**Background**

We are a start-up that coats existing overhead power lines so that they shed more heat and can carry more current. We need a robot that drives along a conductor, already brushed clean, and coats it. Line crews should have the first units soon; we plan on 12 a year. It is a premium professional tool, and working reliably at height matters more than price.

**Goals**

- Coat the whole circumference at 0.25 m/s or faster with an even wet film of 0.08 mm. The coating is a water-based, abrasive slurry. The strands have about 1.4 times the surface of a smooth rod.
- Carry 7 kg of coating, enough for at least 400 m.
- Work for 2 hours on a charge, at 24 V and 250 W.
- Climb slopes of 20 degrees, and hold there without power.
- Pass splices of up to 46 mm diameter, which may stay uncoated.
- Show the crew the line ahead and the fresh film.
- If it fails, let the crew pull it in with an insulating cord. The cord's attachment must bear 600 N.

**Constraints**

- The line is 28 mm across. Other lines measure 20 to 35 mm; parts may be changed for them.
- Lines may be live at 138 kV. The robot must be at line potential from first touch to last.
- It goes on and comes off sideways, anywhere in a span, hanging from one hoist point. It must not fall off when power fails.
- At most 1.3 m long, 0.7 m wide and 0.55 m high, and 60 kg when filled.
- Rain, dust, sun and wind; electrical units to IP65.
- It carries two protective sleeves, at least 0.5 m long, for the crew's hand lines.
- It works one span at a time and need not pass towers.

**Design reasoning**

## What the line asks for

**Coating.** A smooth 28 mm rod takes π × 28 × 0.08 = 7 mL a metre, so the strands take about 10 mL. At 0.25 m/s that is 150 mL/min, and 400 m needs 4 L.

**Pull.** At the 60 kg limit a 20 degree slope pulls back with 590 × sin 20° = 202 N. I allow 90 N for rolling drag, an estimate still to be tested. The drives must give 292 N.

**Energy.** 250 W for 2 hours is 500 Wh.

## Getting a closed machine round an endless wire

The line can't be threaded, so everything that surrounds it must open to one side.

| Choice | Taken | Alternative | Why it loses |
|---|---|---|---|
| Cage | C-shape, open on the near side | Closed cage with a gate | One more joint to open and lock at height |
| Grip | Driven wheels above, sprung wheels below | Wheels above only | Nothing stops the wheels from lifting off the line |
| Drive | Both upper wheels | One wheel | Needs friction of 292 / 457 = 0.64 on half the load; two need 0.32 |
| Coating | Foam pad in a split die | Spray | Wind carries it off |
| Head | Halves part vertically | Hinged shell | The wet half tips and spills |
| Coating store | Two tanks, either side of the line | One tank 100 mm to one side | 7 × 100 / (50 × 85) rolls the robot 9 degrees |

The 85 mm in the last row is the estimated depth of the centre of mass below the line.

The cage is 32 × 2 mm tube. On the near side two bows end in domes, because open tube ends would concentrate the electric field. The domes stand 71 mm apart. Further in, the line passes over the lowered beam's free contact leaf, about 201 mm above the foot of the cage, and under the deck's at about 237 mm, which leaves about 35 mm of height before the leaves bend.

## Driving and staying on

Each upper wheel has a polyurethane tread with a groove root radius of 23 mm. A groove radius of 18 mm accepts lines up to 35 mm.

| | Needed per wheel | Given |
|---|---|---|
| Torque | 292 / 2 × 0.023 = 3.4 N m | 6.5 N m rated |
| Speed | 0.25 m/s | 125 rpm: 2π × 0.023 × 125 / 60 = 0.30 m/s |

The motors are 100 W with 24:1 planetary reducers and spring-applied brakes. Each wheel turns with a 15 mm axle between two 6002 bearings, so the reducer carries no hanging load. With 600 N on one wheel, the axle sees 600 × 79 / 4 = 11.9 N m. That is 70 MPa on a 12 mm core, which leaves the keyseat out.

Two idle wheels on one beam press up from below. When shut, the upper rims reach 4 mm below the tops of the lower wheels, with 8 mm between them sideways, so the 28 mm line can't escape.

One Tr16 × 3 screw lifts the beam through two springs of 140 and 220 N. Their moments about the screw balance: 140 × 152 ≈ 220 × 97 N mm. The beam rocks, so each wheel yields by itself. A 46 mm splice rides on the groove edges and spreads a wheel pair by 25 mm. The clamp first backs off 10 mm, and the springs give another 20.

Once the front wheel has left a splice longer than about 370 mm, the rear one still rides 16 mm up on it, and the robot tilts. At the pump, 739 mm behind the front wheel, the splice then lies 16 × 739 / 365 = 32 mm lower, with its underside 204 mm above the foot of the cage. The pump head ends at 196 mm, with valve and flow meter close under it; 10 mm higher it would strike. The rear camera sits low for the same reason, and also clears the splice by about 8 mm.

Fully pressed, the springs push with about 600 N; the clamp drive is rated 900 N. The thread's lead angle is 3.8 degrees, under the friction angle of about 6 degrees at a friction of 0.1, so it holds without power.

## An even film from a moving wire

The head rides behind the wheels, so nothing of the robot touches the fresh film. In order along the line:

1. Two rollers centre the head on the dry conductor.
2. A rubber lip with a 27 mm bore stops coating from running forward.
3. A foam pad with a 23 mm bore wipes it on. A gallery feeds the pad from behind.
4. A 0.1 mm air slit evens it. At 30 L/min the air leaves at 0.0005 / (π × 0.0304 × 0.0001) = 52 m/s.

Two springs of 16 N carry most of the head, which I estimate at 3.8 kg (37 N). About 5 N rests on the line.

To open, a screw motor lowers the lower half by 60 mm onto stops, then lifts the upper half by 28 mm. A 46 mm splice clears the pads by 7 mm. The stroke is guided by two 12 mm rods in long ball bushes.

A two-channel peristaltic pump gives 60 to 180 mL/min. The slurry touches only its hoses, and each tank feeds one half of the die.

## Live line, dead robot

A spring leaf under the deck meets the line before the treads do and leaves it last. A second leaf rides on the line while the clamp is shut.

The retrieval cord pulls a lever at the front. Its first 25 degrees lift both brakes through Bowden wires, and then the lever meets its stop. If the cord slackens, the brakes fall in. At 600 N the pin carries about 1.2 kN, or 1,200 / (2 × 50) = 12 MPa in double shear. The treads skid at about 0.6 × 850 = 510 N, so a stronger pull is unlikely.

## Making twelve a year

Tooling must stay small, so most pieces are cut, bent or machined from stock.

| Pieces | Material | Process and what it asks |
|---|---|---|
| Bows | 6061-T4 tube | Bent at 125 mm radius, welded |
| Cross members, uprights | 6061-T6 box section | Sawn and coped; cross members drilled after welding |
| Floor, deck, beam, yokes | 6061-T6 plate | Laser cut; beam faced, bush seats reamed |
| Wheels, cheeks, head halves | 6061-T6 | Turned or milled; bearing seats bored |
| Treads | TPU | Moulded onto the sheave |
| Dies, wipes, guide rollers | Acetal | Milled or turned |
| Box, brackets | 5052-H32 sheet | Laser cut and bent |
| Hood, apron | ASA sheet | Cut, bent hot |
| Axles, tow lever | Stainless 304 | Turned; laser cut |
| Lips; contact leaves | EPDM; 301 spring strip | Cut; cut and bent |

Bought: drives, pump, compressor, valves, battery, tanks, cameras, ball bushes and electronics other than the control board.

## Cables on the closed side

Cables leave the box by glands and a split entry plate. Those for the deck run along the floor and climb the far side. The near side stays free for the line. Screens are clamped where they enter the box. The stop button cuts all drives, while computer and radio stay on.

## Assembly and service

Weld the cage, fit the floor, then slide in the clamp beam from the near side. The deck follows with both drives already bolted on. Then come the guide rods, head, tow lever, tanks, box, hood and sleeves.

Dies, wipes, pads, lips and rollers change with the line size; the roller pins come out on the open side. The battery charges through a socket in the box. A 13 mm socket on the screw's lower nut opens a dead clamp, and a knob opens the head. On a live line no hand may reach either, so an insulating stick turns both screws from below; clockwise opens them. No stick gets at the knob, so the head's screw ends in a 5 mm hex, above a 14 mm hole through floor and cross member. The stick comes with the robot, with a 13 mm socket and a slim 5 mm one, 80 mm long. Its use at height is to be tested.

## Verdicts

| Target | Verdict |
|---|---|
| 0.25 m/s | Drive met: 0.30 m/s. If 9% drips, the pump feeds a full film up to 180 × 0.91 / (10 × 60) = 0.27 m/s, so that loss must be measured |
| Even 0.08 mm film | To be tested |
| 7 kg, 400 m | Met at 1.43 kg/L: 4.9 L / 10 mL = 490 m, or about 445 m if 9% drips. The buyer has yet to confirm the density; below 1.4 kg/L, 7 kg needs larger tanks than 2 × 2.5 L |
| 2 h at 24 V, 250 W | Met when new: 25.6 V × 24 Ah = 614 Wh, 2.5 h. Under 500 / 614 = 81% of capacity, from age or cold, it falls short, so the pack must be kept warm, and replaced before it has aged that far |
| 20 degree slope | Torque met; wet grip and brake hold to be tested |
| 46 mm splice | Clearance met: 7 mm at the open head, and about 8 mm at pump head and rear camera when a long splice tilts the robot; the passage is to be tested |
| View of line and film | Three cameras and a range sensor fitted; their fields of view, and the picture sent to the crew, are still to be checked |
| Retrieval by cord, 600 N | Partly met: forward only, over bare line. The pin bears 600 N; lever and block to be tested |
| 28 mm line; 20 to 35 mm | Met for 28; the wheels take the range, but other head inserts are still to be drawn |
| 138 kV, line potential | Contact order met; behaviour at voltage to be tested |
| Sideways, one hoist point | Not met: it works only on a level stretch of dead line, with a hand to level the robot; a 35 mm line barely fits between the free contact leaves. To be tested where the span is steep |
| Stays on without power | Met at rest: 3.8 degrees of lead against about 6 of friction; whether vibration makes the screw creep is to be tested |
| 1.3 × 0.7 × 0.55 m | Met: 1.18 × 0.60 × 0.47 m |
| 60 kg filled | About 50 kg, 43 of it dry; to be weighed |
| IP65, weather | Sealed units chosen; whole robot to be tested |
| Two sleeves | Met: 600 mm long |
| Premium price | Not costed |

Trade-offs I accept, except where a change is named, with estimated figures:

- The robot rolls up to 3 degrees as the tanks empty.
- It hangs about 2 degrees nose-up from the hoist, so a hand must level it. On a live line that can kill, so insulating hand lines at nose and tail must tilt it instead; where they tie on and their pull at 20 degrees are to be worked out, as a low point loses leverage when the robot tilts.
- Some of the feed, about 9%, passes into the throat and may drip. The 0.35 L cup would overflow, as 9% of 4.9 L is 0.44 L; it must be enlarged to hold that and some rain.
- The hood's free edge lifts about 9 mm in a 20 m/s wind.
- A dead robot can be towed forward only, over bare line. A second lever at the tail must lift the brakes too, so that one splice can't trap it; a splice on each side still can, and towing back spoils fresh film. Where that lever stands, and how two wires share each brake, is to be worked out.

Release waits for every change and test named above; the model below has no insulating stick, no larger cup, no tie points for hand lines at nose and tail, no second lever and no other head inserts yet.

design.py (build123d, millimetres) builds the pieces and their assembly, and ends with product, the parts list, where each made piece names the folder of its shop programs. Its other words: bodies: what moves as one, the first standing still; joins: how the copies of a body hold; joints: a tree, each at 0 in the pose drawn; holds_by: the pair that keeps a setting, or hand, or load; stops: copies that meet at the end of a range; loops: pins that close a linkage; couples: gears, screws, belts and cables; followers: pushed along until they touch; springs: their two ends; cables: drawn only; order: each copy with the way it comes from, and how far; show: about six seconds of the product at work; stands: false if it is held, hung or bolted down; mounted: what a wall, door or bench holds; along: threaded on before the wire is fixed; bends: pressed aside as the other moves; carries: the load of its use; yearly: how many are made in a year; spec: the ratings, loads, sizes and flows of such a product; drives: what moves each axis; tools: tool points with their payload; unit: two parts of one bought reducer or screw. Part 1 of 5:

FILE: design.py
"""Power line coating robot: a tube cage, open to one side, that drives along an overhead conductor and coats it.

X runs along the conductor from the front to the hood, Y from the open side to the closed side, Z up from the lower rails.
"""

import math

from build123d import *


# Conductor
LINE_D, LINE_Z, LINE_FROM, LINE_TO = 28, 259, -1000, 800

# Cage
GUARD_L, TUBE_D, TUBE_WALL, BEND_R = 1160, 32, 2, 125
RAIL_Y, RAIL_LOW, RAIL_TOP = 280, 16, 394
TIP_X = (GUARD_L - TUBE_D) / 2
NEAR_LEG, FAR_LEG = 132, (RAIL_TOP - RAIL_LOW) / 2
CAP_D, CAP_COLLAR, CAP_SPIGOT, CAP_SPIGOT_D = 35, 4, 12, 27.6
BOX_W, BOX_H, BOX_WALL, BOX_R = 40, 20, 2.5, 1  # section of cross members and uprights
FRAME_X, TOP_X = (-380, -15, 250), (-380, -15, 385)  # lower cross members with their uprights, and upper ones
CROSS_HOLES, ACCESS_HOLE = (-245, -55, 110, 245), 12  # each screw goes in through one wall and clamps the other
KEY_HOLE = 6  # a key reaches the fork screws under the cross members, so that a drive comes out with the deck in place
UPRIGHT_HOLES, SHELF_HOLES, BOX_PILOT = (0, 40), (-220, -100), 3.3  # for tapping screws
HOOD_SCREW_X, HOOD_SCREW_ANGLES, HOOD_PILOT = (374, 404), (20, 40, 60), 2.8  # on the rail and round its rear bend; in the lower bows these holes drain

# Floor and deck
PLATE = 6
FLOOR_Z = RAIL_LOW + BOX_H / 2 + PLATE
FLOOR_FROM, FLOOR_TO, FLOOR_Y = -430, 436, 262
FLOOR_WINDOWS = ((-285, -80, -238, -128), (35, 105, -245, -120), (135, 225, -205, -90), (290, 372, -248, -135), (295, 405, -120, 15), (15, 205, -75, 40), (285, 405, 108, 200))  # placed so that the robot hangs level
DECK_TOP = RAIL_TOP - BOX_H / 2
DECK_Z = DECK_TOP - PLATE
DECK_FROM, DECK_TO, DECK_NEAR, DECK_FAR = -440, 405, -66, 121
DECK_WINDOWS = ((-195, -90, -44, 24), (50, 185, -50, 55), (85, 185, 65, 108), (-25, 40, 60, 98), (200, 330, -52, 55), (320, 395, 65, 100))
EYE_X, EYE_RISE, SOCKET_D, SOCKET_FLANGE, SOCKET_FLANGE_T = -55, 10, 20, 32, 5
LUG_X, LUG_Y, LUG_Z, LUG_R, LUG_T, LUG_HOLE, LUG_REACH, LUG_FLANGE = -183, 92, 322, 14, 3, 8, 34, 26

# Upper wheels and their drives
WHEEL_X = (-355, 10)
SHEAVE_R, SHEAVE_W, SHEAVE_RIM, SHEAVE_ROOT, SHEAVE_ROOT_W = 52, 64, 3, 14, 24
TREAD_R, TREAD_W, TREAD_ROOT, GROOVE_R = 38, 46, 23, 18  # groove for conductors of 20 to 35 mm
PEG_D, PEG_L, PEG_ROWS, PEG_ANGLES = 6, 3, (-5, 5), (45, 135, 225, 315)  # holes in the sheave's root key the tread
AXLE_Z = LINE_Z + LINE_D / 2 + TREAD_ROOT
AXLE_D, HUB_D, HUB_Y = 15, 20, 35
BEARING_D, BEARING_W, BEARING_SHOULDER = 32, 9, 26  # 6002
SEAT_FIT = 0.02  # the outer rings are pressed into aluminium
BEARING_SEAT = BEARING_D - SEAT_FIT
CLIP_GROOVE, CLIP_WIDTH = 14.3, 1.1  # DIN 471, 15 x 1
AXLE_END = HUB_Y + BEARING_W + 3
JOURNAL_D, JOURNAL_L = 10, 20
WHEEL_KEY, JOURNAL_KEY = (5, 25, 3), (3, 16, 1.8)  # DIN 6885 A: width, length, depth in the shaft
SHEAVE_KEYWAY, COUPLING_KEYWAY = AXLE_D / 2 + 2.3, JOURNAL_D / 2 + 1.4
NEAR_CHEEK_W, NEAR_CHEEK_T, NEAR_CHEEK_SCREWS, CHEEK_SLOT = 42, 12, 24, (14, 24, 62)
FAR_CHEEK_W, FAR_CHEEK_T, FAR_CHEEK_SCREWS, FAR_CHEEK_SLOT = 56, 14, 38, (22, 30, 70)
CHEEK_H = DECK_Z - AXLE_Z
BELL_D, BELL_L, PILOT_D, PILOT_H = 44, 40, 26, 2
COUPLING_D, COUPLING_L = 20, 39
DRIVE_D, DRIVE_FLANGE, DRIVE_FLANGE_T, DRIVE_HOLES, DRIVE_L, DRIVE_PLUG = 42, 48, 6, 38, 158, 143
DRIVE_GEAR_L = 52
DRIVE_Y = HUB_Y + FAR_CHEEK_T + BELL_L
BRAKE_D, RELEASE_Z, RELEASE_R, RELEASE_STOP = 36, -71, 45, -42  # the brake, its release lever with its arm, and the lug that stops its cable's sheath

# Tow lever: the cord that fetches a dead robot swings it forward, and its two wires lift the brakes; when the cord slackens they fall in again
TOW_X, TOW_Y, TOW_Z, TOW_T, TOW_PIN, TOW_SCREW_HOLE, TOW_SWING = -422, 40, 50, 6, 8, 5.1, 25
TOW_ARM, TOW_EYE, TOW_RIM, TOW_WIRE, TOW_SOLE, TOW_HEEL, TOW_TOE = 50, 12, 13, 22, 10, 18, 26
TOW_FROM, TOW_TO, TOW_W, TOW_H, TOW_CHEEK, TOW_POST, TOW_SLOT, TOW_HOLES = -450, -344, 32, 50, 30, (-380, -366), 7, (60, 20)
ADJUSTER_Y, ADJUSTER_L, ADJUSTER_OUT, WIRE_EYE = 7, 22, 8, (5.3, 10, 2)

# Lower wheels
ROLLER_R, ROLLER_LIP, ROLLER_W, ROLLER_DISH_D, ROLLER_DISH = 55, 58, 42, 98, 16
ROLLER_HOLES, ROLLER_HOLE_D, ROLLER_HOLE_R = 6, 20, 34
ROLLER_Z = LINE_Z - LINE_D / 2 - ROLLER_R
ROLLER_WEB = ROLLER_DISH - ROLLER_W / 2
STUB_END, STUB_THREAD, STUB_SEAT, STUB_FLATS = -44, 26, 10.1, (17, 9)
TIE_D, TIE_RISE, TIE_PAST = 8, 14, 24
TIE_BLOCK_T, TIE_BLOCK_W, TIE_BLOCK_TOP, TIE_SENSOR = 16, 24, 24, (-32, -11)
SENSOR_D, SENSOR_L = 8, 40  # M8 x 1 inductive sensor

# Clamp: a screw raises the lift bar, whose springs press two guide blocks up; the beam rocks on these, so that each wheel yields by itself
CLAMP_TRAVEL, CLAMP_RISE, SPRING_UP, SPRING_DOWN = 60, 8, 10, 20
CLAMP_Y, SCREW_X, ROD_INSET, ROD_D = 65, -145, 58, 16
ROD_X = (WHEEL_X[0] + ROD_INSET, WHEEL_X[1] - ROD_INSET)
ROD_L, ROD_TAP = DECK_Z - FLOOR_Z, 16
BEAM_Y, BEAM_T, BEAM_LOW, BEAM_TOP, BEAM_EAR, BEAM_END = 36.1, 9.9, 204, 238, 20, 150  # faced on both sides, for 0.2 of end play at the pivots
FLUTE_X, FLUTE_Z, FLUTE_W, FLUTE_DEPTH = (-256, -89), 212, 4, 1.5
GUIDE_Z, GUIDE_H, GUIDE_BACK, GUIDE_REACH = 193, 55, 18, 38
PIVOT_X, PIVOT_Z, PIVOT_SLOT = 20, (BEAM_LOW + BEAM_TOP) / 2, 3  # the rear pivot lies in a slot
PIVOT_D, PIVOT_L, PIVOT_THREAD, PIVOT_TAP, THRUST_WASHER = 10, 12.1, 13, 15, (10.2, 30, 1)  # ISO 7379, 10 x 12, M8
GUIDE_W = 2 * (CLAMP_Y - BEAM_Y - BEAM_T - THRUST_WASHER[2])
BUSH_D, BUSH_L = 18, 15
LIFT_Z, LIFT_T, LIFT_W = 118, 15, 36
SLEEVE_X, SLEEVE_D, SLEEVE_NECK, SLEEVE_BORE = 28, 14, 9, 6.4
CLAMP_SPRING = {"wire": 3, "outer": 32, "active_coils": 6.25, "free_length": 90, "fitted_length": GUIDE_Z - LIFT_Z - LIFT_T}  # 140 N on the front rod
STIFF_SPRING = {**CLAMP_SPRING, "wire": 3.6, "outer": 35, "active_coils": 6.5}  # 220 N on the rear rod, nearer the screw, so that the lift bar is in balance
LEAD_D, LEAD, LEAD_ROOT, NUT_D, NUT_L, NUT_FLANGE, NUT_FLANGE_T, NUT_HOLES = 16, 3, 12.5, 22, 35, 40, 6, 31  # Tr16 x 3
FOOT_D, FOOT_H, FOOT_BORE, FOOT_HOLES, FOOT_BEARING = 58, 14, 28, 46, (10, 35, 11)  # 6300
CLAMP_MOTOR_Z, CLAMP_MOTOR_D, CLAMP_MOTOR_L, CLAMP_MOTOR_HOLES, CLAMP_SHAFT, CLAMP_SHAFT_L = 325, 36, 92, 28, 8, 20
JOURNAL_SHORT, STUD_L, STUD_WASHER = 0.2, 13, (8.4, 16, 1.6)  # a lock nut draws the bearing against the lead screw's shoulder; a 13 mm socket on it opens a dead clamp
CLAMP_PLUG_Z = 398
OLDHAM_D, OLDHAM_Z, OLDHAM_HUB, OLDHAM_DISC, OLDHAM_TONGUE, OLDHAM_FLOAT, OLDHAM_FLANGE = 25, 290, 10, 7, (5, 4), 0.5, (36, 3)  # its disc keeps the floor's give and offset from the motor
STIRRUP_T, STIRRUP_IN, STIRRUP_W, STIRRUP_OUT, STIRRUP_HOLES = 3, 46, 44, 54, (92, 28)
MOTOR_CAP, MOTOR_CAP_H, MOTOR_CAP_WALL, MOTOR_CAP_HOLES = 52, 34, 2.5, 84
COLLAR_D, COLLAR_BORE = 26, 15.85
SWITCH_Z, SWITCH_X, SWITCH_BACK, SWITCH_T, SWITCH_W, SWITCH_HOLES, SWITCH_SET = 129, -240, 18, 4, 32, 22, 10  # the sensor is set in a slot

# Bonding contacts
POST_X, POST_TOP, POST_W, POST_H, POST_NEAR = 92, 184, 22, 12, -12
LEAF_T, LEAF_W, LEAF_FLAT, LEAF_RISE, LEAF_FREE, LEAF_BEND_R, LEAF_CURL_R, LEAF_CURL = 0.5, 22, 22, 56, 8, 4, 10.5, 215
LEAF_HOLES = [(-2, -5.5), (-2, 5.5)]
LANDING_X, LANDING_W, LANDING_DROP, LANDING_FREE = 18, 30, 42, 20  # when free, its curl hangs below the sheaves' rims

# Coating head; each half is drawn below the split, from the head's front face
HEAD_X, HEAD_L, HEAD_W, HEAD_H, HEAD_WALL, HEAD_FLOOR = 180, 136, 90, 61, 5, 9
HEAD_DROP, FLOAT_UP, FLOAT_DOWN, HEAD_MOUTH, HEAD_CORNER = 60, 28, 10, 50, 7
HEAD_TRAVEL = HEAD_DROP + FLOAT_UP  # the lower half drops onto its stops, and the screw then lifts the upper half: a 46 mm splice passes with 7 mm to spare
LIP_T, LIP_NEAR, LIP_FAR = 6, 50, 62  # the halves shut lip on lip
LEDGE_Y, DOWEL_X, DOWEL_D, DOWEL_SLIP, DOWEL_L, SHUT_X, SHUT_GAP = 53.5, (10, 126), 5, 5.1, 12, 96, 0.3  # the far lips carry two dowels and the sensor that reports the head shut
LEG_X, LEG_W, LEG_T, LEG_Z, LEG_TOP, LEG_SCREWS = (17, 119), 22, 5, 302, 349, 11
POST_Y, POST_DEPTH, POST_L = 35, 12, 62
DIE_W, DIE_FROM, DIE_L, WIPE_L, HEAD_GAP, THROAT_R = 76, 63, 19, 26, 0.1, LINE_D / 2 + 1.2  # the throat lies close behind the guide roller, so that the line may lie askew in it
WIPE_FROM = DIE_FROM + DIE_L
RIM_R, RIM_MOUTH, RIM_SEAT, RUBBER_T, RUBBER_GRIP, RUBBER_PROUD = 28, 24, 1.6, 2, 0.5, 0.2  # a rubber lip shuts the pad's front face, and rides on the dry line
BACKING_T, BACKING_W, BACKING_H, BACKING_R = 3, 72, 36, 18  # the plate that clamps the lip's rim
POCKET_R, POCKET_MOUTH, POCKET_L, POCKET_LEDGE, POCKET_CORNER = 24, 19, 14, 3, 2.5  # the die's rear wall covers the pad's other face, and two ledges hold it in
PAD_T, PAD_SQUEEZE, PAD_OVER = 15, 2.5, 0.3
GALLERY_X, GALLERY_R, GALLERY_W, GALLERY_END, GALLERY_ANGLE = 9.5, 27, 6, 6, 28  # the gallery behind the pad feeds it all round
DIE_BORE = ((0, THROAT_R), (DIE_L, THROAT_R))
WIPE_BORE = ((0, THROAT_R), (3, THROAT_R), (WIPE_L, 19))  # opens behind the air knife
PLENUM_R, PLENUM_W, PLENUM_L, PLENUM_ANGLE = 23, 6, 16, 14  # a half ring in the wipe's front face, which the die closes
SLIT, SLIT_R = 0.1, 21  # the air knife between die and wipe stands 12 slit widths off the line: 30 L/min leave it at 52 m/s, and press on the film with 0.85 kPa
DIE_PORT, WIPE_PORT, PORT_D = (GALLERY_X, 10, 29), (13, -10, 30), 5  # x, y and depth
O_RING, O_SEAT = (12, 2), 1.5  # between each insert and the tub, squeezed by a quarter
PORT_THREAD, PORT_PITCH = 9.7, 0.907  # G1/8
DIE_SCREWS, WIPE_SCREWS, JOINT_SCREWS = ((GALLERY_X, 26), (GALLERY_X, -16)), ((13, 16), (13, -23)), ((-21, -30), (21, -30))
SEAL_Y, SEAL_L, SEAL_W, SEAL_T, SEAL_DEPTH, SEAL_OVER = 33.5, 15, 4, 4, 2.5, 0.8  # the foam is wider than its groove, which grips it
GUIDE_X, GUIDE_ROOT, GUIDE_R, GUIDE_GROOVE, GUIDE_BODY, GUIDE_BORE, GUIDE_PLAY = 46, 9, 13, 17.5, 32, 8.1, 0.5  # the upper roller carries the head, the lower one stands off by the play
PIN_D, PIN_TIP, PIN_TIP_L, PIN_SLOT = 8, 6, 14, (1.5, 2)  # the pin comes out toward the open side
DRAIN_X, DRAIN_THREAD, DRAIN_PITCH, DRAIN_BORE, DRAIN_L, DRAIN_IN = 44, 13.2, 1.337, 9, 100, 8  # G1/4
CUP_FROM, CUP_TO, CUP_W, CUP_H, CUP_WALL, CUP_FLANGE, CUP_FLANGE_T = 31, 105, 80, 68, 2, 26, 4
YOKE_T, YOKE_FAR, HEAD_ROD_D, HEAD_ROD_X, HEAD_ROD_Y, HEAD_ROD_HOLE = 10, 102, 12, (25, 115), 78, 12.1
HEAD_BUSH_D, HEAD_BUSH_L, HEAD_BUSH_FLANGE, HEAD_BUSH_HOLES, HEAD_BUSH_WEB = 21, 57, (27, 42, 6), 32, 1.9  # long linear ball bush with an oval flange
UPPER_YOKE_Z = DECK_Z - FLOAT_UP - HEAD_BUSH_FLANGE[2] - YOKE_T
LOWER_YOKE_Z = LINE_Z - HEAD_H - POST_L - YOKE_T
UPPER_POST_L = UPPER_YOKE_Z - LINE_Z - HEAD_H
BAR_T, BAR_W, BAR_END, BAR_HOLES, BAR_BORE, BAR_SET, ROD_FLOAT = 10, 34, 15, 60, 24, 8, 3  # the rods hang from the deck and slide in a foot bar, which is set in wide holes of the floor
HEAD_ROD_L = ROD_L - ROD_FLOAT
HEAD_STOP_D, HEAD_STOP_BORE = 19, 11.9
SEAT_Z, SEAT_D, SEAT_T, SEAT_NECK = 256, 28, 10, 22
HEAD_SPRING = {"wire": 1.6, "outer": 26, "active_coils": 10.5, "free_length": 110, "fitted_length": UPPER_YOKE_Z - SEAT_Z - SEAT_T}  # 16 N: two carry nearly all of the head
STEPPER, STEPPER_L, STEPPER_HOLES, HEAD_LEAD = 42, 52, 31, 2  # NEMA 17, Tr8 x 2
ELBOW_H, ELBOW_REACH = 8, 19
HEAD_SCREW_X = sum(HEAD_ROD_X) / 2
HEAD_NUT = (10.2, 15, 22, 3.5, 16)  # barrel, length, flange, its thickness, screw circle
STEPPER_SCREW_L = UPPER_YOKE_Z - STEPPER_L - LOWER_YOKE_Z - YOKE_T + HEAD_TRAVEL + 2
THUMB_D, THUMB_H = 24, 10  # a knob on the screw opens the head by hand
STICK_HEX, STICK_HEX_L, STICK_HOLE = 5, 8, 14  # on a live line an insulating stick turns the screw's hex end from below, through cross member and floor

# Blue box
CASE_FROM, CASE_TO, CASE_NEAR, CASE_FAR, CASE_H, CASE_T, CASE_FLANGE, CASE_LIP = -405, 142, -262, -105, 132, 2, 26, 4
CASE_X, CASE_Y = (CASE_FROM + CASE_TO) / 2, (CASE_NEAR + CASE_FAR) / 2
CASE_L, CASE_W, CASE_FLOOR = CASE_TO - CASE_FROM, CASE_FAR - CASE_NEAR, FLOOR_Z + CASE_T
LID_FROM, LID_TO, LID_W, LID_T, GASKET_T, GASKET_SET = -474, 194, 165, 3, 6, 4  # the lid seats on standoffs, which squeeze the foam by a third
LID_Z = FLOOR_Z + CASE_H + GASKET_SET
LID_SCREWS = [(x, CASE_Y + y) for x in (CASE_FROM - 15, CASE_TO + 15) for y in (-55, 55)]
CASE_SCREWS = ((-356, -172), (118, -232))
GLANDS = ((-238, 146), (-163, 146), (-132, 112))  # y and z: two drives, computer
CHARGE_AT = (-176, 56)
VENT_AT = (60, 135)  # x and z in the far wall, under the lid's eave: the box breathes through a membrane
OUTER_STUD, INNER_STUDS, LID_STUD, BOND_STUD_L = (-345, 70), ((-20, 146), (10, 146)), (30, -175), 10  # bonding studs on bare metal: to the floor; for battery minus and the lid
SEAL_WASHER_T = 1  # every screw that passes the box's skin has a bonded washer
ISOLATOR, ISOLATOR_SEAL = (-212, 98), 0.8
ENTRY_X, ENTRY_Z, ENTRY_WAYS, ENTRY_PITCH, ENTRY_SPARE = 40, 82, 17, 10, (9, 14)
ENTRY_HOLES, ENTRY_HALF, ENTRY_SLOT = (184, 16), (198, 16, 8), 14  # plugs pass the wall's slot, and the plate's halves close round the cables
ENTRIES = [ENTRY_X + (k - ENTRY_WAYS // 2) * ENTRY_PITCH for k in range(ENTRY_WAYS)]
BATTERY_X, BATTERY = -182, (220, 130, 112)
HOLD_W, HOLD_FOOT, HOLD_TAB, HOLD_PLAY = 60, 22, 26, 0.2
MID_SCREWS = [(BATTERY_X + side * 95, CASE_Y) for side in (-1, 1)]  # hold the middle of the lid down on its gasket
HOLD_SCREWS = [(BATTERY_X + side * (BATTERY[0] / 2 + 14), CASE_Y) for side in (-1, 1)]
SERVO_AT, SERVO = ((-333, -221), (-333, -146)), (26, 70, 80)
CONTACTOR_AT, FUSE_AT, CHARGE_FUSE_AT = (-376, -134), (-49, -236), (20, -236)
CONTACTOR, FUSE = (32, 40, 52), (26, 44, 26)
BOARD_X, BOARD_Y, BOARD, BOARD_R, BOARD_T, BOARD_HOLES, STANDOFF, STANDOFF_TAP = 44, -156, (180, 92), 3, 1.6, (170, 82), 8, 4  # the standoffs are blind
BOARD_Z = FLOOR_Z + STANDOFF + CASE_T
UNIT_SCREWS = [*((x, y + d) for x, y in SERVO_AT for d in (-25, 25)), *((x, y + d) for x, y in (CONTACTOR_AT, FUSE_AT, CHARGE_FUSE_AT) for d in (-12, 12))]
BOARD_SCREWS = [(BOARD_X + i * BOARD_HOLES[0] / 2, BOARD_Y + j * BOARD_HOLES[1] / 2) for i in (-1, 0, 1) for j in (-1, 1)]

# Stop button and display
PANEL_X, PANEL_Y, PANEL_T, PANEL_W, PANEL_FOOT, PANEL_NECK, PANEL_TOP = 180, -250, 4, 64, 44, 36, 152
STOP_X, STOP_Z, STOP_HOLE = 175, 133, 22.3
DISPLAY, DISPLAY_Z, DISPLAY_HOLES, SCREEN, DISPLAY_SLOT = (66, 72, 20), 70, 44, (50, 54), (26, 2)
PANEL_SCREWS = [(PANEL_X + d, PANEL_Y + 22) for d in (-20, 20)]

# Air bottle
BOTTLE_X, BOTTLE_Y, BOTTLE_Z, BOTTLE_D, BOTTLE_L, BOTTLE_DOME = 313, -195, 98, 120, 236, 42
BOTTLE_PORTS = (445, 460)
STRAP_X, STRAP_W, STRAP_T = 300, 50, 1.5
CRADLE_T, CRADLE_W, CRADLE_FROM, CRADLE_TO, EAR_W, EAR_H, EAR_SLOT, TAB_W = 2, 140, 236, 400, 84, 26, (54, 8, 14), 24
SADDLE_X, SADDLE_T, SADDLE_W, SADDLE_H = (252, 362), 10, 90, 18
CRADLE_SCREWS = [(x, BOTTLE_Y + d) for x in (277, 384) for d in (-48, 48)]

# Tanks, compressor and computer; the tanks empty at one rate, on either side of the line, and the other two balance the box
FLAT_TANK_AT, FLAT_TANK, TALL_TANK_AT, TALL_TANK = (-176, -40), (232, 124, 99), (132, 115), (92, 106, 296)
FLAT_TANK_HOLES, TALL_TANK_HOLES, TANK_WALL, OUTLET_Z = (170, 70), (56, 56), 3, 18
FLAT_CAP, FLAT_LEVEL, FLAT_OUTLET, TALL_CAP, TALL_LEVEL, TALL_OUTLET = (-50, -33), (70, -37), 33, (-14, 26), (24, -10), 25
GAUGE_D, GAUGE_NECK, GAUGE_THREAD, GAUGE_LEAD = 24, 26, 8, (9, 7.5)  # a neck keeps each level sensor dry, and its blind zone above the full tank; its lead leaves sideways
BARB_D, BARB_L = 5, 12  # for hose of 4 mm bore
SUMP_W, SUMP_DEPTH, SUMP_FLAT, SUMP_END, SUMP_BOSS, PICK_UP_GAP = 32, 16, 24, 14, 5, 3  # a trough in each tank's base hangs through the floor
COMPRESSOR_AT, COMPRESSOR_HOLES = (-350, 212), (110, 76)
COMPUTER_AT, COMPUTER, COMPUTER_HOLES, COMPUTER_PLUGS = (-175, 236), (120, 44, 90), 90, (-44, -22, 0, 22, 44)

# Service plate with pump, valves and rear camera
SERVICE_Y, SERVICE_T, SERVICE_FROM, SERVICE_NECK, SERVICE_TO, SERVICE_LOW, SERVICE_TOP, SERVICE_FOOT = 30, 4, 344, 396, 458, 92, 230, 56
SERVICE_SCREWS = [(x, SERVICE_Y + 38) for x in (356, 384)]
SERVICE_SLOT_X, SERVICE_SLOT_Z, SERVICE_SLOT = (362, 394), 220, (22, 8)
SERVICE_HOLES, SERVICE_HOLE_D = ((422, 137), (440, 150), (440, 193)), 6
PUMP_AT, PUMP_D, PUMP_T, PUMP_HOLES, PUMP_PORTS, HOSE_Y = (384, 168), 56, 32, 68, 36, (8, 21)  # pump and rear camera clear a long 46 mm splice by 8 mm while only the rear wheel rides on it
PUMP_BARB = PUMP_D / 2 + BARB_L
VALVE_AT, VALVE, METER_AT, METER = (402, 110), (30, 30, 32), (366, 110), (26, 30, 28)
AIR_VALVE_AT, AIR_VALVE = (438, 150), (26, 30, 70)
REAR_CAMERA_AT, ARM_W = (500, 170), 32

# Cameras, range sensor and radio
CAMERA, CAMERA_L, LENS_D, LENS_L, CAMERA_HOLES = 36, 44, 26, 12, 24
FRONT_CAMERA_AT = (-474, -215)
SHADE_D, SHADE_L, SHADE_GRIP = 40, 20, 8  # the rear camera's lens shade
FORK_X, FORK_Z, FORK_W, FORK_T, FORK_FLANGE, FORK_SCREWS, FILM_TILT = 360, 312, 44, 3, 28, (22, 76), 15
CAMERA_PIVOT = 11  # the side threads lie below the lens, so that the tilted camera clears the line also while the front wheel rides on a splice
NOSE_Y, NOSE_T, NOSE_FROM, NOSE_TO, NOSE_LOW, NOSE_HIGH, NOSE_NECK, NOSE_FLANGE = 36, 3, -478, -390, 274, 338, -438, 34
NOSE_SCREWS = [(x, NOSE_Y + 22) for x in (-428, -408)]
RANGER_AT, RANGER, RANGER_HOLES = (-446, 306), (46, 26, 36), 26
GATEWAY_X, GATEWAY_Z, GATEWAY = -310, 225, (76, 30, 60)
SHELF_FROM, SHELF_TO, SHELF_NEAR, SHELF_FAR, SHELF_T, SHELF_POST = 105, 405, -256, -42, 2, (117, -54)
PUCK_AT, PUCK_D, PUCK_H, ANTENNA_AT = (296, -125), 58, 9, (62, 82)

# Hood, apron and stowed covers
BEND_X = TIP_X - BEND_R
SKIN_T, HOOD_FROM, HOOD_W, HOOD_ANGLE, HOOD_FLAP, SLOT_W, SLOT_MOUTH, SLOT_ANGLE = 2, 362, 592, 64, 70, 56, 96, 44
HOOD_HOLE, HOOD_WASHER = 6, (4.3, 12, 1)  # wide holes under white washers let the hood grow in the sun
APRON_FROM, APRON_ANGLE, APRON_CUT, APRON_CUT_W = 404, 86, 74, 340
APRON_SCREWS = [(420, y) for y in (-245, -110, 110, 245)]
ROLL_D, ROLL_WALL, ROLL_L, ROLL_X, ROLL_SLIT = 28, 2, 600, -374, 3
ROLL_Z = RAIL_TOP + TUBE_D / 2 + ROLL_D / 2
TIE_BANDS, WIDE_BAND, ROLL_BANDS = (-150, 190), -48, (95, 135)

# Metric screws: pitch, clearance hole, key, cap head, button head and its height; those in tapped metal are set with thread-locker
PITCH = {3: 0.5, 4: 0.7, 5: 0.8, 6: 1, 8: 1.25, 10: 1.5}
CLEAR = {3: 3.4, 4: 4.5, 5: 5.5, 6: 6.6, 10: 10.5}
KEY = {3: 2.5, 4: 3, 5: 4, 6: 5}
CAP_HEAD = {3: 5.5, 4: 7, 5: 8.5, 6: 10}
BUTTON_HEAD = {3: (5.7, 1.65), 4: (7.6, 2.2), 5: (9.5, 2.75), 6: (10.5, 3.3)}
THICK_WASHER = (5.3, 15, 2)
CLINCH_HOLE, STANDOFF_HOLE = 5.4, {3: 4.2, 4: 7.1}
LEAD_IN = 0.5

UP, DOWN = (Align.CENTER, Align.CENTER, Align.MIN), (Align.CENTER, Align.CENTER, Align.MAX)
WAYS = {"+x": Rot(0, 90, 0), "-x": Rot(0, -90, 0), "+y": Rot(-90, 0, 0), "-y": Rot(90, 0, 0), "+z": Rot(0, 0, 0), "-z": Rot(180, 0, 0)}


def at(way, *points):
    """Places at the points, each with its z axis turned that way."""
    return [Pos(*p) * WAYS[way] for p in points]


def level(points, z):
    return [(x, y, z) for x, y in points]


def square(x, y, dx, dy):
    """The corners of a hole pattern about x, y."""
    return [(x + i * dx / 2, y + j * dy / 2) for i in (-1, 1) for j in (-1, 1)]


def circle(x, y, d, count, start=45):
    return [(x + d / 2 * math.cos(a), y + d / 2 * math.sin(a)) for a in (math.radians(start + k * 360 / count) for k in range(count))]


def bore(d, depth, places):
    """Holes into the piece being built, from the face that each place stands on."""
    with Locations(*places):
        Cylinder(d / 2, depth, align=DOWN, mode=Mode.SUBTRACT)


def tap(d, depth, places):
    """Blind threads, with the tap drill's hole three pitches deeper."""
    bore(d, depth, places)
    bore(round(d - PITCH[d], 1), depth + 3 * PITCH[d], places)


def sink(d, depth, places):
    """Clearance holes with countersinks for ISO 10642 heads."""
    bore(CLEAR[d], depth, places)
    with Locations(*places):
        Cone(d / 2, 1.12 * d, 0.62 * d, align=DOWN, mode=Mode.SUBTRACT)


def boss(d, height, places):
    with Locations(*places):
        Cylinder(d / 2, height, align=UP)


def block(x0, x1, y0, y1, z0, z1, mode=Mode.ADD):
    with Locations((x0, y0, z0)):
        Box(x1 - x0, y1 - y0, z1 - z0, align=Align.MIN, mode=mode)


def outline(*corners):
    """A sketch through corners (x, y), or (x, y, radius) where one is rounded."""
    with BuildSketch() as sketch:
        with BuildLine():
            Polyline(*(c[:2] for c in corners), close=True)
        make_face()
        for corner in corners:
            if len(corner) > 2:
                fillet(sketch.vertices().sort_by_distance((*corner[:2], 0))[0], corner[2])
    return sketch.sketch


def window(x0, x1, y0, y1, r):
    return outline((x0, y0, r), (x1, y0, r), (x1, y1, r), (x0, y1, r))


def strip(points, t, r):
    """Section of a folded sheet: t thick to the left of the line through the points, with inside bend radius r."""
    line = [Vector(*p) for p in points]
    ways = [(b - a).normalized() for a, b in zip(line, line[1:])]
    left = [Vector(-w.Y, w.X) for w in ways]
    other = [line[0] + left[0] * t, *(p + (m + n) * (t / (1 + m.dot(n))) for p, m, n in zip(line[1:], left, left[1:])), line[-1] + left[-1] * t]
    turns = [a.cross(b).Z > 0 for a, b in zip(ways, ways[1:])]
    radii = lambda flip: [(), *((r + t * (turn != flip),) for turn in turns), ()]
    return outline(*((p.X, p.Y, *k) for p, k in zip(line, radii(False))), *[(p.X, p.Y, *k) for p, k in zip(other, radii(True))][::-1])


def span(sketch, plane, start, end, mode=Mode.ADD):
    """Extrudes a sketch from start to end along the normal of the plane."""
    extrude(plane.offset(start) * sketch, end - start, dir=plane.z_dir, mode=mode)


def spin(*corners):
    """Revolves an outline of (radius, z) about the z axis."""
    revolve(Plane.XZ * outline(*corners), Axis.Z)


def lead_in(piece, *rims, size=LEAD_IN):
    """Chamfers the round edges about the z axis that are named by (diameter, z)."""
    rounds = [e for e in piece.edges().filter_by(GeomType.CIRCLE) if math.hypot(e.arc_center.X, e.arc_center.Y) < 0.01]
    chamfer([e for e in rounds for d, z in rims if abs(2 * e.radius - d) < 0.01 and abs(e.arc_center.Z - z) < 0.01], size)


# Cage


def hood_fixings(out):
    """Places on a top rail and its rear bend, that far outside the tube's axis; the origin is the bend's centre."""
    r = BEND_R + out
    return [Pos(x - BEND_X, 0, r) for x in HOOD_SCREW_X] + [Rot(0, angle, 0) * Pos(0, 0, r) for angle in HOOD_SCREW_ANGLES]


def bow(leg):
    with BuildPart() as tube:
        with BuildLine(Plane.XZ) as path:
            FilletPolyline((-TIP_X, -leg), (-TIP_X, 0), (TIP_X, 0), (TIP_X, -leg), radius=BEND_R)
        with BuildSketch(Plane.XY.offset(-leg)):
            with Locations((-TIP_X, 0)):
                Circle(TUBE_D / 2)
                Circle(TUBE_D / 2 - TUBE_WALL, mode=Mode.SUBTRACT)
        sweep(path=path.line)
        bore(HOOD_PILOT, TUBE_D / 2, [Pos(BEND_X, 0, -BEND_R) * place for place in hood_fixings(TUBE_D / 2)])
    return tube.part


def make_near_bow():
    return bow(NEAR_LEG)


def make_far_bow():
    return bow(FAR_LEG)


def make_tip_cap():
    with BuildPart() as cap:
        with BuildSketch(Plane.XZ):
            with BuildLine():
                Polyline((0, CAP_COLLAR + CAP_D / 2), (0, -CAP_SPIGOT), (CAP_SPIGOT_D / 2, -CAP_SPIGOT), (CAP_SPIGOT_D / 2, 0), (CAP_D / 2, 0), (CAP_D / 2, CAP_COLLAR))
                CenterArc((0, CAP_COLLAR), CAP_D / 2, 0, 90)
            make_face()
        revolve(axis=Axis.Z)
        lead_in(cap, (CAP_SPIGOT_D, -CAP_SPIGOT), size=1)
    return cap.part


def member(length, pilots):
    """Box section along y, coped at both ends to rails that lie length apart."""
    with BuildPart() as bar:
        with BuildSketch(Plane.XZ):
            RectangleRounded(BOX_W, BOX_H, BOX_R)
            Rectangle(BOX_W - 2 * BOX_WALL, BOX_H - 2 * BOX_WALL, mode=Mode.SUBTRACT)
        extrude(amount=length / 2, both=True)
        bore(TUBE_D, BOX_W, at("+x", (BOX_W / 2, -length / 2, 0), (BOX_W / 2, length / 2, 0)))
        bore(BOX_PILOT, BOX_H / 2, at("+z", *((0, y, BOX_H / 2) for y in pilots)))
    return bar.part


def make_cross_member():
    covered = [(x - TOP_X[0], y) for x, y in CHEEK_SCREWS if abs(x - TOP_X[0]) < BOX_W / 2]
    with BuildPart() as bar:
        add(member(2 * RAIL_Y, SHELF_HOLES))
        bore(ACCESS_HOLE, BOX_H / 2, at("+z", *((0, y, BOX_H / 2) for y in CROSS_HOLES)))
        bore(CLEAR[5], BOX_H / 2, at("-z", *((0, y, -BOX_H / 2) for y in CROSS_HOLES)))
        bore(KEY_HOLE, BOX_H, at("+z", *level(covered, BOX_H / 2)))
        bore(STICK_HOLE, BOX_H, at("+z", (0, HEAD_ROD_Y, BOX_H / 2)))  # used under the head's screw; all six stay alike
    return bar.part


def make_upright():
    return member(RAIL_TOP - RAIL_LOW, UPRIGHT_HOLES)


FLOOR_SCREWS = [(x, y) for x in FRAME_X for y in (CROSS_HOLES[0], CROSS_HOLES[1], CROSS_HOLES[3])]
DECK_SCREWS = [(x, y) for x in TOP_X for y in CROSS_HOLES[1:3]]
CLAMP_RODS = [(x, CLAMP_Y) for x in ROD_X]
HEAD_RODS = [(HEAD_X + x, HEAD_ROD_Y) for x in HEAD_ROD_X]
FOOT_SCREWS = circle(SCREW_X, CLAMP_Y, FOOT_HOLES, 4)
TANK_SCREWS = square(*FLAT_TANK_AT, *FLAT_TANK_HOLES) + square(*TALL_TANK_AT, *TALL_TANK_HOLES)
COMPRESSOR_SCREWS = square(*COMPRESSOR_AT, *COMPRESSOR_HOLES)
SWITCH_Y = CLAMP_Y + LIFT_W / 2 + SWITCH_BACK
SWITCH_SCREWS = [(SWITCH_X + side * SWITCH_W / 4, SWITCH_Y + SWITCH_HOLES) for side in (-1, 1)]
COMPUTER_SCREWS = [(COMPUTER_AT[0] + side * COMPUTER_HOLES / 2, COMPUTER_AT[1]) for side in (-1, 1)]
BAR_SCREWS = [(HEAD_X + HEAD_SCREW_X + side * BAR_HOLES / 2, HEAD_ROD_Y) for side in (-1, 1)]
CUP_SCREWS = [(HEAD_X + x, 8 - CUP_W / 2 - CUP_FLANGE) for x in (CUP_FROM + 9, CUP_TO - 9)]
LANDING_SCREWS = [(LANDING_X + x, y) for x, y in LEAF_HOLES]
LUG_SCREWS = [(LUG_X + x, LUG_Y + LUG_FLANGE - 8) for x in (-LUG_R / 2, LUG_REACH - LUG_R / 2)]
TOW_SCREWS = square(FRAME_X[0], TOW_Y, *TOW_HOLES)
FRONT_CAMERA_SCREWS = [(FRONT_CAMERA_AT[0] + d, FRONT_CAMERA_AT[1]) for d in (-CAMERA_HOLES / 2, CAMERA_HOLES / 2)]
CHEEK_SCREWS = [(x + side * pitch / 2, y) for x in WHEEL_X for pitch, y in ((NEAR_CHEEK_SCREWS, -HUB_Y - NEAR_CHEEK_T / 2), (FAR_CHEEK_SCREWS, HUB_Y + FAR_CHEEK_T / 2)) for side in (-1, 1)]
STIRRUP_SCREWS = square(SCREW_X, CLAMP_Y, *STIRRUP_HOLES)
MOTOR_CAP_SCREWS = [(SCREW_X + side * MOTOR_CAP_HOLES / 2, CLAMP_Y) for side in (-1, 1)]
FORK_TOP_SCREWS = square(FORK_X, 0, *FORK_SCREWS)
BOND_SCREW, CASE_BOND_SCREW = (70, 96), (OUTER_STUD[0], -78)


def make_floor():
    """Carries the box, the tanks, the bottle and the feet of all guide rods"""
    x, y = FRONT_CAMERA_AT
    top = lambda points: at("+z", *level(points, PLATE))
    under = lambda points: at("-z", *level(points, 0))
    with BuildPart() as floor:
        span(outline((FLOOR_FROM, -FLOOR_Y, 10), (FLOOR_TO, -FLOOR_Y, 10), (FLOOR_TO, FLOOR_Y, 10), (FLOOR_FROM, FLOOR_Y, 10), (FLOOR_FROM, y + CAMERA / 2, 8),
                     (x - CAMERA_L / 2, y + CAMERA / 2, 6), (x - CAMERA_L / 2, y - CAMERA / 2, 6), (FLOOR_FROM, y - CAMERA / 2, 8)), Plane.XY, 0, PLATE)
        for sides in FLOOR_WINDOWS:
            span(window(*sides, 10), Plane.XY, 0, PLATE, Mode.SUBTRACT)
        for (u, v), size in ((FLAT_TANK_AT, FLAT_TANK), (TALL_TANK_AT, TALL_TANK)):
            du, dv = size[0] / 2 - SUMP_END + 2, SUMP_W / 2 + 2
            span(window(u - du, u + du, v - dv, v + dv, 5), Plane.XY, 0, PLATE, Mode.SUBTRACT)
        bore(5, PLATE, top([*FLOOR_SCREWS, *CASE_SCREWS, *HOLD_SCREWS, *SERVICE_SCREWS]))
        bore(4, PLATE, top([*CRADLE_SCREWS, *APRON_SCREWS, *SWITCH_SCREWS, *COMPRESSOR_SCREWS, *CUP_SCREWS, BOND_SCREW, CASE_BOND_SCREW]))
        bore(CLEAR[5], PLATE, top(TANK_SCREWS))
        bore(CLEAR[6], PLATE, top(TOW_SCREWS))
        bore(CLEAR[4], PLATE, top(FRONT_CAMERA_SCREWS + PANEL_SCREWS + FOOT_SCREWS + COMPUTER_SCREWS))
        bore(BAR_SET, PLATE, top(BAR_SCREWS))
        bore(STICK_HOLE, PLATE, top([(HEAD_X + HEAD_SCREW_X, HEAD_ROD_Y)]))
        bore(FOOT_BORE, PLATE, top([(SCREW_X, CLAMP_Y)]))
        bore(11, PLATE, top(UNIT_SCREWS))  # room for the screw heads under the box
        sink(6, PLATE, under(CLAMP_RODS))
    return floor.part


def make_deck():
    """The spine under the top cross members, from which the wheel forks hang."""
    top = lambda points: at("+z", *level(points, PLATE))
    with BuildPart() as deck:
        span(window(DECK_FROM, DECK_TO, DECK_NEAR, DECK_FAR, 10), Plane.XY, 0, PLATE)
        for sides in DECK_WINDOWS:
            span(window(*sides, 10), Plane.XY, 0, PLATE, Mode.SUBTRACT)
        bore(5, PLATE, top([*DECK_SCREWS, SHELF_POST]))
        bore(4, PLATE, top(STIRRUP_SCREWS + MOTOR_CAP_SCREWS + FORK_TOP_SCREWS + NOSE_SCREWS + LANDING_SCREWS + LUG_SCREWS))
        sink(6, PLATE, top(CHEEK_SCREWS + HEAD_RODS))
        bore(ROD_D, PLATE, top(CLAMP_RODS))
        x, y = STIRRUP_IN / 2 + STIRRUP_T + 3, STIRRUP_W / 2 + 2
        span(window(SCREW_X - x, SCREW_X + x, CLAMP_Y - y, CLAMP_Y + y, 3), Plane.XY, 0, PLATE, Mode.SUBTRACT)
        bore(SOCKET_D, PLATE, top([(EYE_X, 0)]))
        bore(CLEAR[10], PLATE, top([ANTENNA_AT]))
    return deck.part


def make_eye_socket():
    """Takes the M10 lifting eye, and bears under the deck with its flange"""
    body, high = SOCKET_D + 0.04, PLATE + EYE_RISE
    with BuildPart() as socket:
        spin((5, -SOCKET_FLANGE_T), (SOCKET_FLANGE / 2, -SOCKET_FLANGE_T), (SOCKET_FLANGE / 2, 0), (body / 2, 0), (body / 2, high), (5, high))
        lead_in(socket, (body, high), (SOCKET_FLANGE, -SOCKET_FLANGE_T))
    return socket.part


# Upper wheels

PEGS = [Rot(0, 0, a) * Pos(SHEAVE_ROOT - PEG_L, 0, z) * WAYS["+x"] for a in PEG_ANGLES for z in PEG_ROWS]


def make_sheave():
    half, key = SHEAVE_W / 2, WHEEL_KEY[0]
    side = [(AXLE_D / 2, HUB_Y), (HUB_D / 2, HUB_Y), (HUB_D / 2, half), (SHEAVE_R, half, 0.8), (SHEAVE_R, half - SHEAVE_RIM, 0.8), (TREAD_R, TREAD_W / 2), (SHEAVE_ROOT, SHEAVE_ROOT_W / 2, 4)]
    with BuildPart() as sheave:
        spin(*side, *((c[0], -c[1], *c[2:]) for c in side[::-1]))
        lead_in(sheave, (AXLE_D, HUB_Y), (AXLE_D, -HUB_Y))
        block(0, SHEAVE_KEYWAY, -key / 2, key / 2, -HUB_Y, HUB_Y, Mode.SUBTRACT)
        with Locations(*PEGS):
            Cylinder(PEG_D / 2, 2 * PEG_L, align=UP, mode=Mode.SUBTRACT)
    return sheave.part


def make_tread():
    """Polyurethane of 95 Shore A on the primed root of the sheave, moulded where a wheel maker would cast it"""
    slope = (TREAD_W - SHEAVE_ROOT_W) / 2 / (TREAD_R - SHEAVE_ROOT)
    side = [(TREAD_R, TREAD_W / 2 - 2), (TREAD_R - 1, TREAD_W / 2 - slope), (SHEAVE_ROOT, SHEAVE_ROOT_W / 2, 4)]
    with BuildPart() as tread:
        spin(*side, *((c[0], -c[1], *c[2:]) for c in side[::-1]))
        Torus(TREAD_ROOT + GROOVE_R, GROOVE_R, mode=Mode.SUBTRACT)
        boss(PEG_D, 2 * PEG_L, PEGS)
    return tread.part


def clip_groove(z):
    with Locations((0, 0, z)):
        Cylinder(AXLE_D, CLIP_WIDTH, align=UP, mode=Mode.SUBTRACT)
        Cylinder(CLIP_GROOVE / 2, CLIP_WIDTH, align=UP)


def make_drive_axle():
    end, seat = AXLE_END + JOURNAL_L, HUB_Y + BEARING_W
    with BuildPart() as axle:
        spin((0, -AXLE_END), (AXLE_D / 2, -AXLE_END), (AXLE_D / 2, AXLE_END), (JOURNAL_D / 2, AXLE_END), (JOURNAL_D / 2, end), (0, end))
        lead_in(axle, (AXLE_D, -AXLE_END), (AXLE_D, AXLE_END), (JOURNAL_D, end))
        clip_groove(seat)
        clip_groove(-seat - CLIP_WIDTH)
        for (width, length, depth), d, z in ((WHEEL_KEY, AXLE_D, 0), (JOURNAL_KEY, JOURNAL_D, AXLE_END + JOURNAL_L / 2)):
            with BuildSketch(Plane.YZ.offset(d / 2 - depth)):
                with Locations((0, z)):
                    SlotOverall(length, width, rotation=90)
            extrude(amount=depth, mode=Mode.SUBTRACT)
    return axle.part


def cheek(profile, thickness, slot, screws):
    """A fork cheek that stands on its outer face, with the bearing seat open to z = 0 and the top edge at +y."""
    with BuildPart() as plate:
        span(profile, Plane.XY, -thickness, 0)
        with BuildSketch():
            with Locations((0, (slot[1] + slot[2]) / 2)):
                SlotOverall(slot[2] - slot[1], slot[0], rotation=90)
        extrude(amount=-thickness, mode=Mode.SUBTRACT)
        bore(BEARING_SEAT, BEARING_W, at("+z", (0, 0, 0)))
        bore(BEARING_SHOULDER, thickness, at("+z", (0, 0, 0)))
        lead_in(plate, (BEARING_SEAT, 0))
        tap(6, 16, at("+y", *((side * screws / 2, CHEEK_H, -thickness / 2) for side in (-1, 1))))
    return plate.part


def make_near_cheek():
    with BuildSketch() as profile:
        Rectangle(NEAR_CHEEK_W, CHEEK_H, align=(Align.CENTER, Align.MIN))
        Circle(NEAR_CHEEK_W / 2)
    return cheek(profile.sketch, NEAR_CHEEK_T, CHEEK_SLOT, NEAR_CHEEK_SCREWS)


def make_far_cheek():
    half = FAR_CHEEK_W / 2
    with BuildPart() as plate:
        add(cheek(outline((-half, -half, 8), (half, -half, 8), (half, CHEEK_H), (-half, CHEEK_H)), FAR_CHEEK_T, FAR_CHEEK_SLOT, FAR_CHEEK_SCREWS))
        bore(BEARING_SEAT, FAR_CHEEK_T, at("+z", (0, 0, 0)))  # one bore for the bearing and the spigot of the bell
        lead_in(plate, (BEARING_SEAT, -FAR_CHEEK_T))
        bore(4, FAR_CHEEK_T, at("+z", *level(square(0, 0, DRIVE_HOLES, DRIVE_HOLES), 0)))
    return plate.part


def make_motor_bell():
    """Centres the gearmotor on the far cheek, backs the bearing and covers the coupling"""
    spigot, deep = BEARING_SEAT - 0.04, FAR_CHEEK_T - BEARING_W
    with BuildPart() as bell:
        spin((PILOT_D / 2, -deep), (spigot / 2, -deep), (spigot / 2, 0), (BELL_D / 2, 0), (BELL_D / 2, BELL_L), (PILOT_D / 2, BELL_L))
        lead_in(bell, (spigot, -deep), (PILOT_D, BELL_L), (BELL_D, BELL_L))
    return bell.part


def make_drive_coupling():
    key = JOURNAL_KEY[0]
    with BuildPart() as sleeve:
        Cylinder(COUPLING_D / 2, COUPLING_L, align=UP)
        bore(JOURNAL_D, COUPLING_L, at("-z", (0, 0, 0)))
        lead_in(sleeve, *((d, z) for d in (JOURNAL_D, COUPLING_D) for z in (0, COUPLING_L)))
        block(0, COUPLING_KEYWAY, -key / 2, key / 2, 0, COUPLING_L, Mode.SUBTRACT)
        bore(4, COUPLING_D / 2, at("-x", (-COUPLING_D / 2, 0, JOURNAL_L / 2)))
    return sleeve.part


# Tow lever


def tow_slot(run_out=0):
    end = TOW_HEEL + TOW_SLOT
    with BuildSketch() as slot:
        with Locations((end, 0)):
            SlotOverall(end + TOW_X - TOW_FROM + TOW_SLOT + run_out, TOW_SLOT, align=(Align.MAX, Align.CENTER))
    return slot.sketch

def make_tow_block():
    """Stands over the front cross member; its slot carries and stops the lever, and its post holds the cable adjusters. Its origin is under the pivot"""
    front, rear, post, half, pivot = TOW_FROM - TOW_X, TOW_TO - TOW_X, [x - TOW_X for x in TOW_POST], TOW_W / 2, TOW_Z - FLOOR_Z
    with BuildPart() as holder:
        block(front, rear, -half, half, 0, TOW_CHEEK)
        block(*post, -half, half, TOW_CHEEK, TOW_H)
        span(tow_slot(), Plane.XY, pivot - TOW_SOLE, TOW_CHEEK, Mode.SUBTRACT)
        bore(TOW_PIN, TOW_W, at("+y", (0, half, pivot)))
        bore(6, post[1] - post[0], at("+x", *((post[1], side * ADJUSTER_Y, pivot + TOW_WIRE) for side in (-1, 1))))
        tap(6, 12, at("-z", *((x - TOW_X, y - TOW_Y, 0) for x, y in TOW_SCREWS)))
    return holder.part


def make_tow_lever():
    """Drawn flat about its pivot: y is the height. It rests on its heel, and its toe takes the cord's pull once the brakes are off"""
    a, top = math.radians(TOW_SWING), TOW_ARM + TOW_RIM
    knee = -TOW_SOLE * math.tan(a / 2)
    face = lambda y: at("+z", (0, y, TOW_T / 2))
    with BuildPart() as lever:
        span(outline((knee, -TOW_SOLE, 40), (TOW_HEEL, -TOW_SOLE, 2), (TOW_RIM, top, 12), (-TOW_RIM, top, 12), (knee - TOW_TOE * math.cos(a), TOW_TOE * math.sin(a) - TOW_SOLE, 2)), Plane.XY, -TOW_T / 2, TOW_T / 2)
        bore(TOW_PIN + 0.1, TOW_T, face(0))
        bore(TOW_SCREW_HOLE, TOW_T, face(TOW_WIRE))
        bore(TOW_EYE, TOW_T, face(TOW_ARM))
    return lever.part


# Lower wheels


def make_lower_wheel():
    half = ROLLER_W / 2
    with BuildPart() as wheel:
        Cylinder(ROLLER_LIP, ROLLER_W)
        Torus(ROLLER_R + GROOVE_R, GROOVE_R, mode=Mode.SUBTRACT)
        bore(ROLLER_DISH_D, ROLLER_DISH, at("-z", (0, 0, -half)))
        bore(BEARING_SHOULDER, ROLLER_W, at("+z", (0, 0, half)))
        bore(BEARING_SEAT, BEARING_W, at("+z", (0, 0, half)) + at("-z", (0, 0, ROLLER_WEB)))
        lead_in(wheel, (BEARING_SEAT, half), (BEARING_SEAT, ROLLER_WEB))
        lead_in(wheel, (2 * ROLLER_LIP, half), (2 * ROLLER_LIP, -half), (ROLLER_DISH_D, -half), size=1)
        bore(ROLLER_HOLE_D, ROLLER_W, at("+z", *level(circle(0, 0, 2 * ROLLER_HOLE_R, ROLLER_HOLES, 0), half)))
    return wheel.part


def make_stub_axle():
    half, end = ROLLER_W / 2, BEAM_Y + STUB_THREAD
    with BuildPart() as axle:
        spin((0, STUB_END), (AXLE_D / 2, STUB_END), (AXLE_D / 2, half), (HUB_D / 2, half), (HUB_D / 2, BEAM_Y), (5, BEAM_Y), (5, end), (0, end))
        lead_in(axle, (AXLE_D, STUB_END), (10, end), size=1)
        clip_groove(ROLLER_WEB - CLIP_WIDTH)
        for side in (-1, 1):  # spanner flats
            with Locations((side * HUB_D, 0, (half + BEAM_Y) / 2)):
                Box(2 * HUB_D - STUB_FLATS[0], HUB_D, STUB_FLATS[1], mode=Mode.SUBTRACT)
    return axle.part


def make_tie_block():
    """Sits on the free end of a stub axle, and holds the tie rod and the sensor that counts the wheel's holes."""
    half, (x, y), mid = TIE_BLOCK_W / 2, TIE_SENSOR, -TIE_BLOCK_T / 2
    with BuildPart() as holder:
        span(outline((half, TIE_BLOCK_TOP, 3), (-half, TIE_BLOCK_TOP, 3), (-half, y + 8, 5), (x - 8, y + 8, 5), (x - 8, y - 8, 5), (half, y - 8, 8)), Plane.XY, -TIE_BLOCK_T, 0)
        bore(AXLE_D, TIE_BLOCK_T, at("+z", (0, 0, 0)))
        lead_in(holder, (AXLE_D, -TIE_BLOCK_T))
        bore(SENSOR_D, TIE_BLOCK_T, at("+z", (x, y, 0)))
        bore(TIE_D, TIE_BLOCK_W, at("+x", (half, TIE_RISE, mid)))
        bore(5, TIE_BLOCK_TOP - TIE_RISE, at("+y", (0, TIE_BLOCK_TOP, mid)))
        bore(5, 8 - y, at("-y", (0, y - 8, mid)))
    return holder.part


def make_tie_rod():
    length, d = WHEEL_X[1] - WHEEL_X[0] + 2 * TIE_PAST, TIE_D - 0.05
    with BuildPart() as rod:
        Cylinder(d / 2, length, align=UP)
        lead_in(rod, (d, 0), (d, length))
    return rod.part


# Clamp

PIVOTS = [(x + side * PIVOT_X, PIVOT_Z) for x, side in zip(ROD_X, (1, -1))]
POST_SCREWS = [(POST_X + side * 5.5, POST_TOP - POST_H / 2) for side in (-1, 1)]
SLEEVES = [(x + side * SLEEVE_X, CLAMP_Y) for x, side in zip(ROD_X, (1, -1))]


def make_beam():
    """Drawn flat: y is the height."""
    (front, rear), ear, low = WHEEL_X, BEAM_EAR, ROLLER_Z - BEAM_EAR
    face = lambda points: at("+z", *level(points, BEAM_T))
    with BuildPart() as beam:
        span(outline((front - ear, BEAM_TOP, 10), (front - ear, low, 15), (front + ear, low, 15), (front + ear, BEAM_LOW, 10), (rear - ear, BEAM_LOW, 10), (rear - ear, low, 15),
                     (BEAM_END - 30, low - 2, 10), (BEAM_END, BEAM_LOW, 10), (BEAM_END, BEAM_TOP, 10)), Plane.XY, 0, BEAM_T)
        bore(STUB_SEAT, BEAM_T, face([(x, ROLLER_Z) for x in WHEEL_X]))
        bore(PIVOT_D, BEAM_T, face(PIVOTS[:1]))
        with BuildSketch():
            with Locations(PIVOTS[1]):
                SlotCenterToCenter(PIVOT_SLOT, PIVOT_D + 0.2)
        extrude(amount=BEAM_T, mode=Mode.SUBTRACT)
        bore(CLEAR[4], BEAM_T, face(POST_SCREWS))
        with BuildSketch(Plane.XY.offset(BEAM_T)):
            with Locations((sum(FLUTE_X) / 2, FLUTE_Z)):
                SlotCenterToCenter(FLUTE_X[1] - FLUTE_X[0], FLUTE_W)
        extrude(amount=-FLUTE_DEPTH, mode=Mode.SUBTRACT)
    return beam.part


def make_guide_block():
    """Two bushes on one rod, and a thread for the beam's pivot in either side"""
    high, half, pivot = GUIDE_H, GUIDE_W / 2, PIVOT_Z - GUIDE_Z
    with BuildPart() as guide:
        span(window(-GUIDE_BACK, GUIDE_REACH, -half, half, 3), Plane.XY, 0, high)
        bore(BUSH_D, high, at("-z", (0, 0, 0)))
        lead_in(guide, (BUSH_D, 0), (BUSH_D, high))
        tap(6, 16, at("-z", (SLEEVE_X, 0, 0)))
        tap(8, PIVOT_TAP, at("+y", (PIVOT_X, half, pivot)) + at("-y", (PIVOT_X, -half, pivot)))
    return guide.part


def make_lift_bar():
    face = lambda points: at("+z", *((x - SCREW_X, y - CLAMP_Y, LIFT_T) for x, y in points))
    with BuildPart() as bar:
        span(window(ROD_X[0] - SCREW_X - LIFT_W / 2, ROD_X[1] - SCREW_X + LIFT_W / 2, -LIFT_W / 2, LIFT_W / 2, 8), Plane.XY, 0, LIFT_T)
        bore(BUSH_D, LIFT_T, face(CLAMP_RODS))
        bore(NUT_D + 0.5, LIFT_T, face([(SCREW_X, CLAMP_Y)]))
        bore(SLEEVE_NECK + 0.5, LIFT_T, face(SLEEVES))
        bore(4, LIFT_T, face(circle(SCREW_X, CLAMP_Y, NUT_HOLES, 4)))
    return bar.part


def make_stop_sleeve():
    """Limits the spring's travel: its step when pressed, the washer under its end when free."""
    step, end = LIFT_Z + LIFT_T + SPRING_DOWN - GUIDE_Z, LIFT_Z - SPRING_UP - GUIDE_Z
    with BuildPart() as sleeve:
        spin((SLEEVE_BORE / 2, 0), (SLEEVE_D / 2, 0), (SLEEVE_D / 2, step), (SLEEVE_NECK / 2, step), (SLEEVE_NECK / 2, end), (SLEEVE_BORE / 2, end))
        lead_in(sleeve, (SLEEVE_D, 0), (SLEEVE_NECK, end), size=0.3)
    return sleeve.part


def guide_rod(d, length, ends):
    with BuildPart() as rod:
        Cylinder(d / 2, length, align=UP)
        lead_in(rod, (d, 0), (d, length))
        tap(6, ROD_TAP, ends)
    return rod.part


def make_clamp_rod():
    length = ROD_L + PLATE
    return guide_rod(ROD_D - 0.06, length, at("-z", (0, 0, 0)) + at("+z", (0, 0, length)))


def coil(spring):
    with BuildPart() as tube:
        Cylinder(spring["outer"] / 2, spring["fitted_length"], align=UP)
        bore(spring["outer"] - 2 * spring["wire"], spring["fitted_length"], at("-z", (0, 0, 0)))
    return tube.part


def make_clamp_spring():
    return coil(CLAMP_SPRING)


def make_stiff_spring():
    return coil(STIFF_SPRING)


def collar(inner, outer, high):
    with BuildPart() as sleeve:
        spin((inner / 2, 0), (outer / 2, 0), (outer / 2, high), (inner / 2, high))
        lead_in(sleeve, (inner, high), (outer, high), size=1)
    return sleeve.part


def make_end_collar():
    """Grips the foot of a guide rod, and ends the lift bar's way down."""
    return collar(COLLAR_BORE, COLLAR_D, LIFT_Z - CLAMP_TRAVEL - FLOOR_Z)
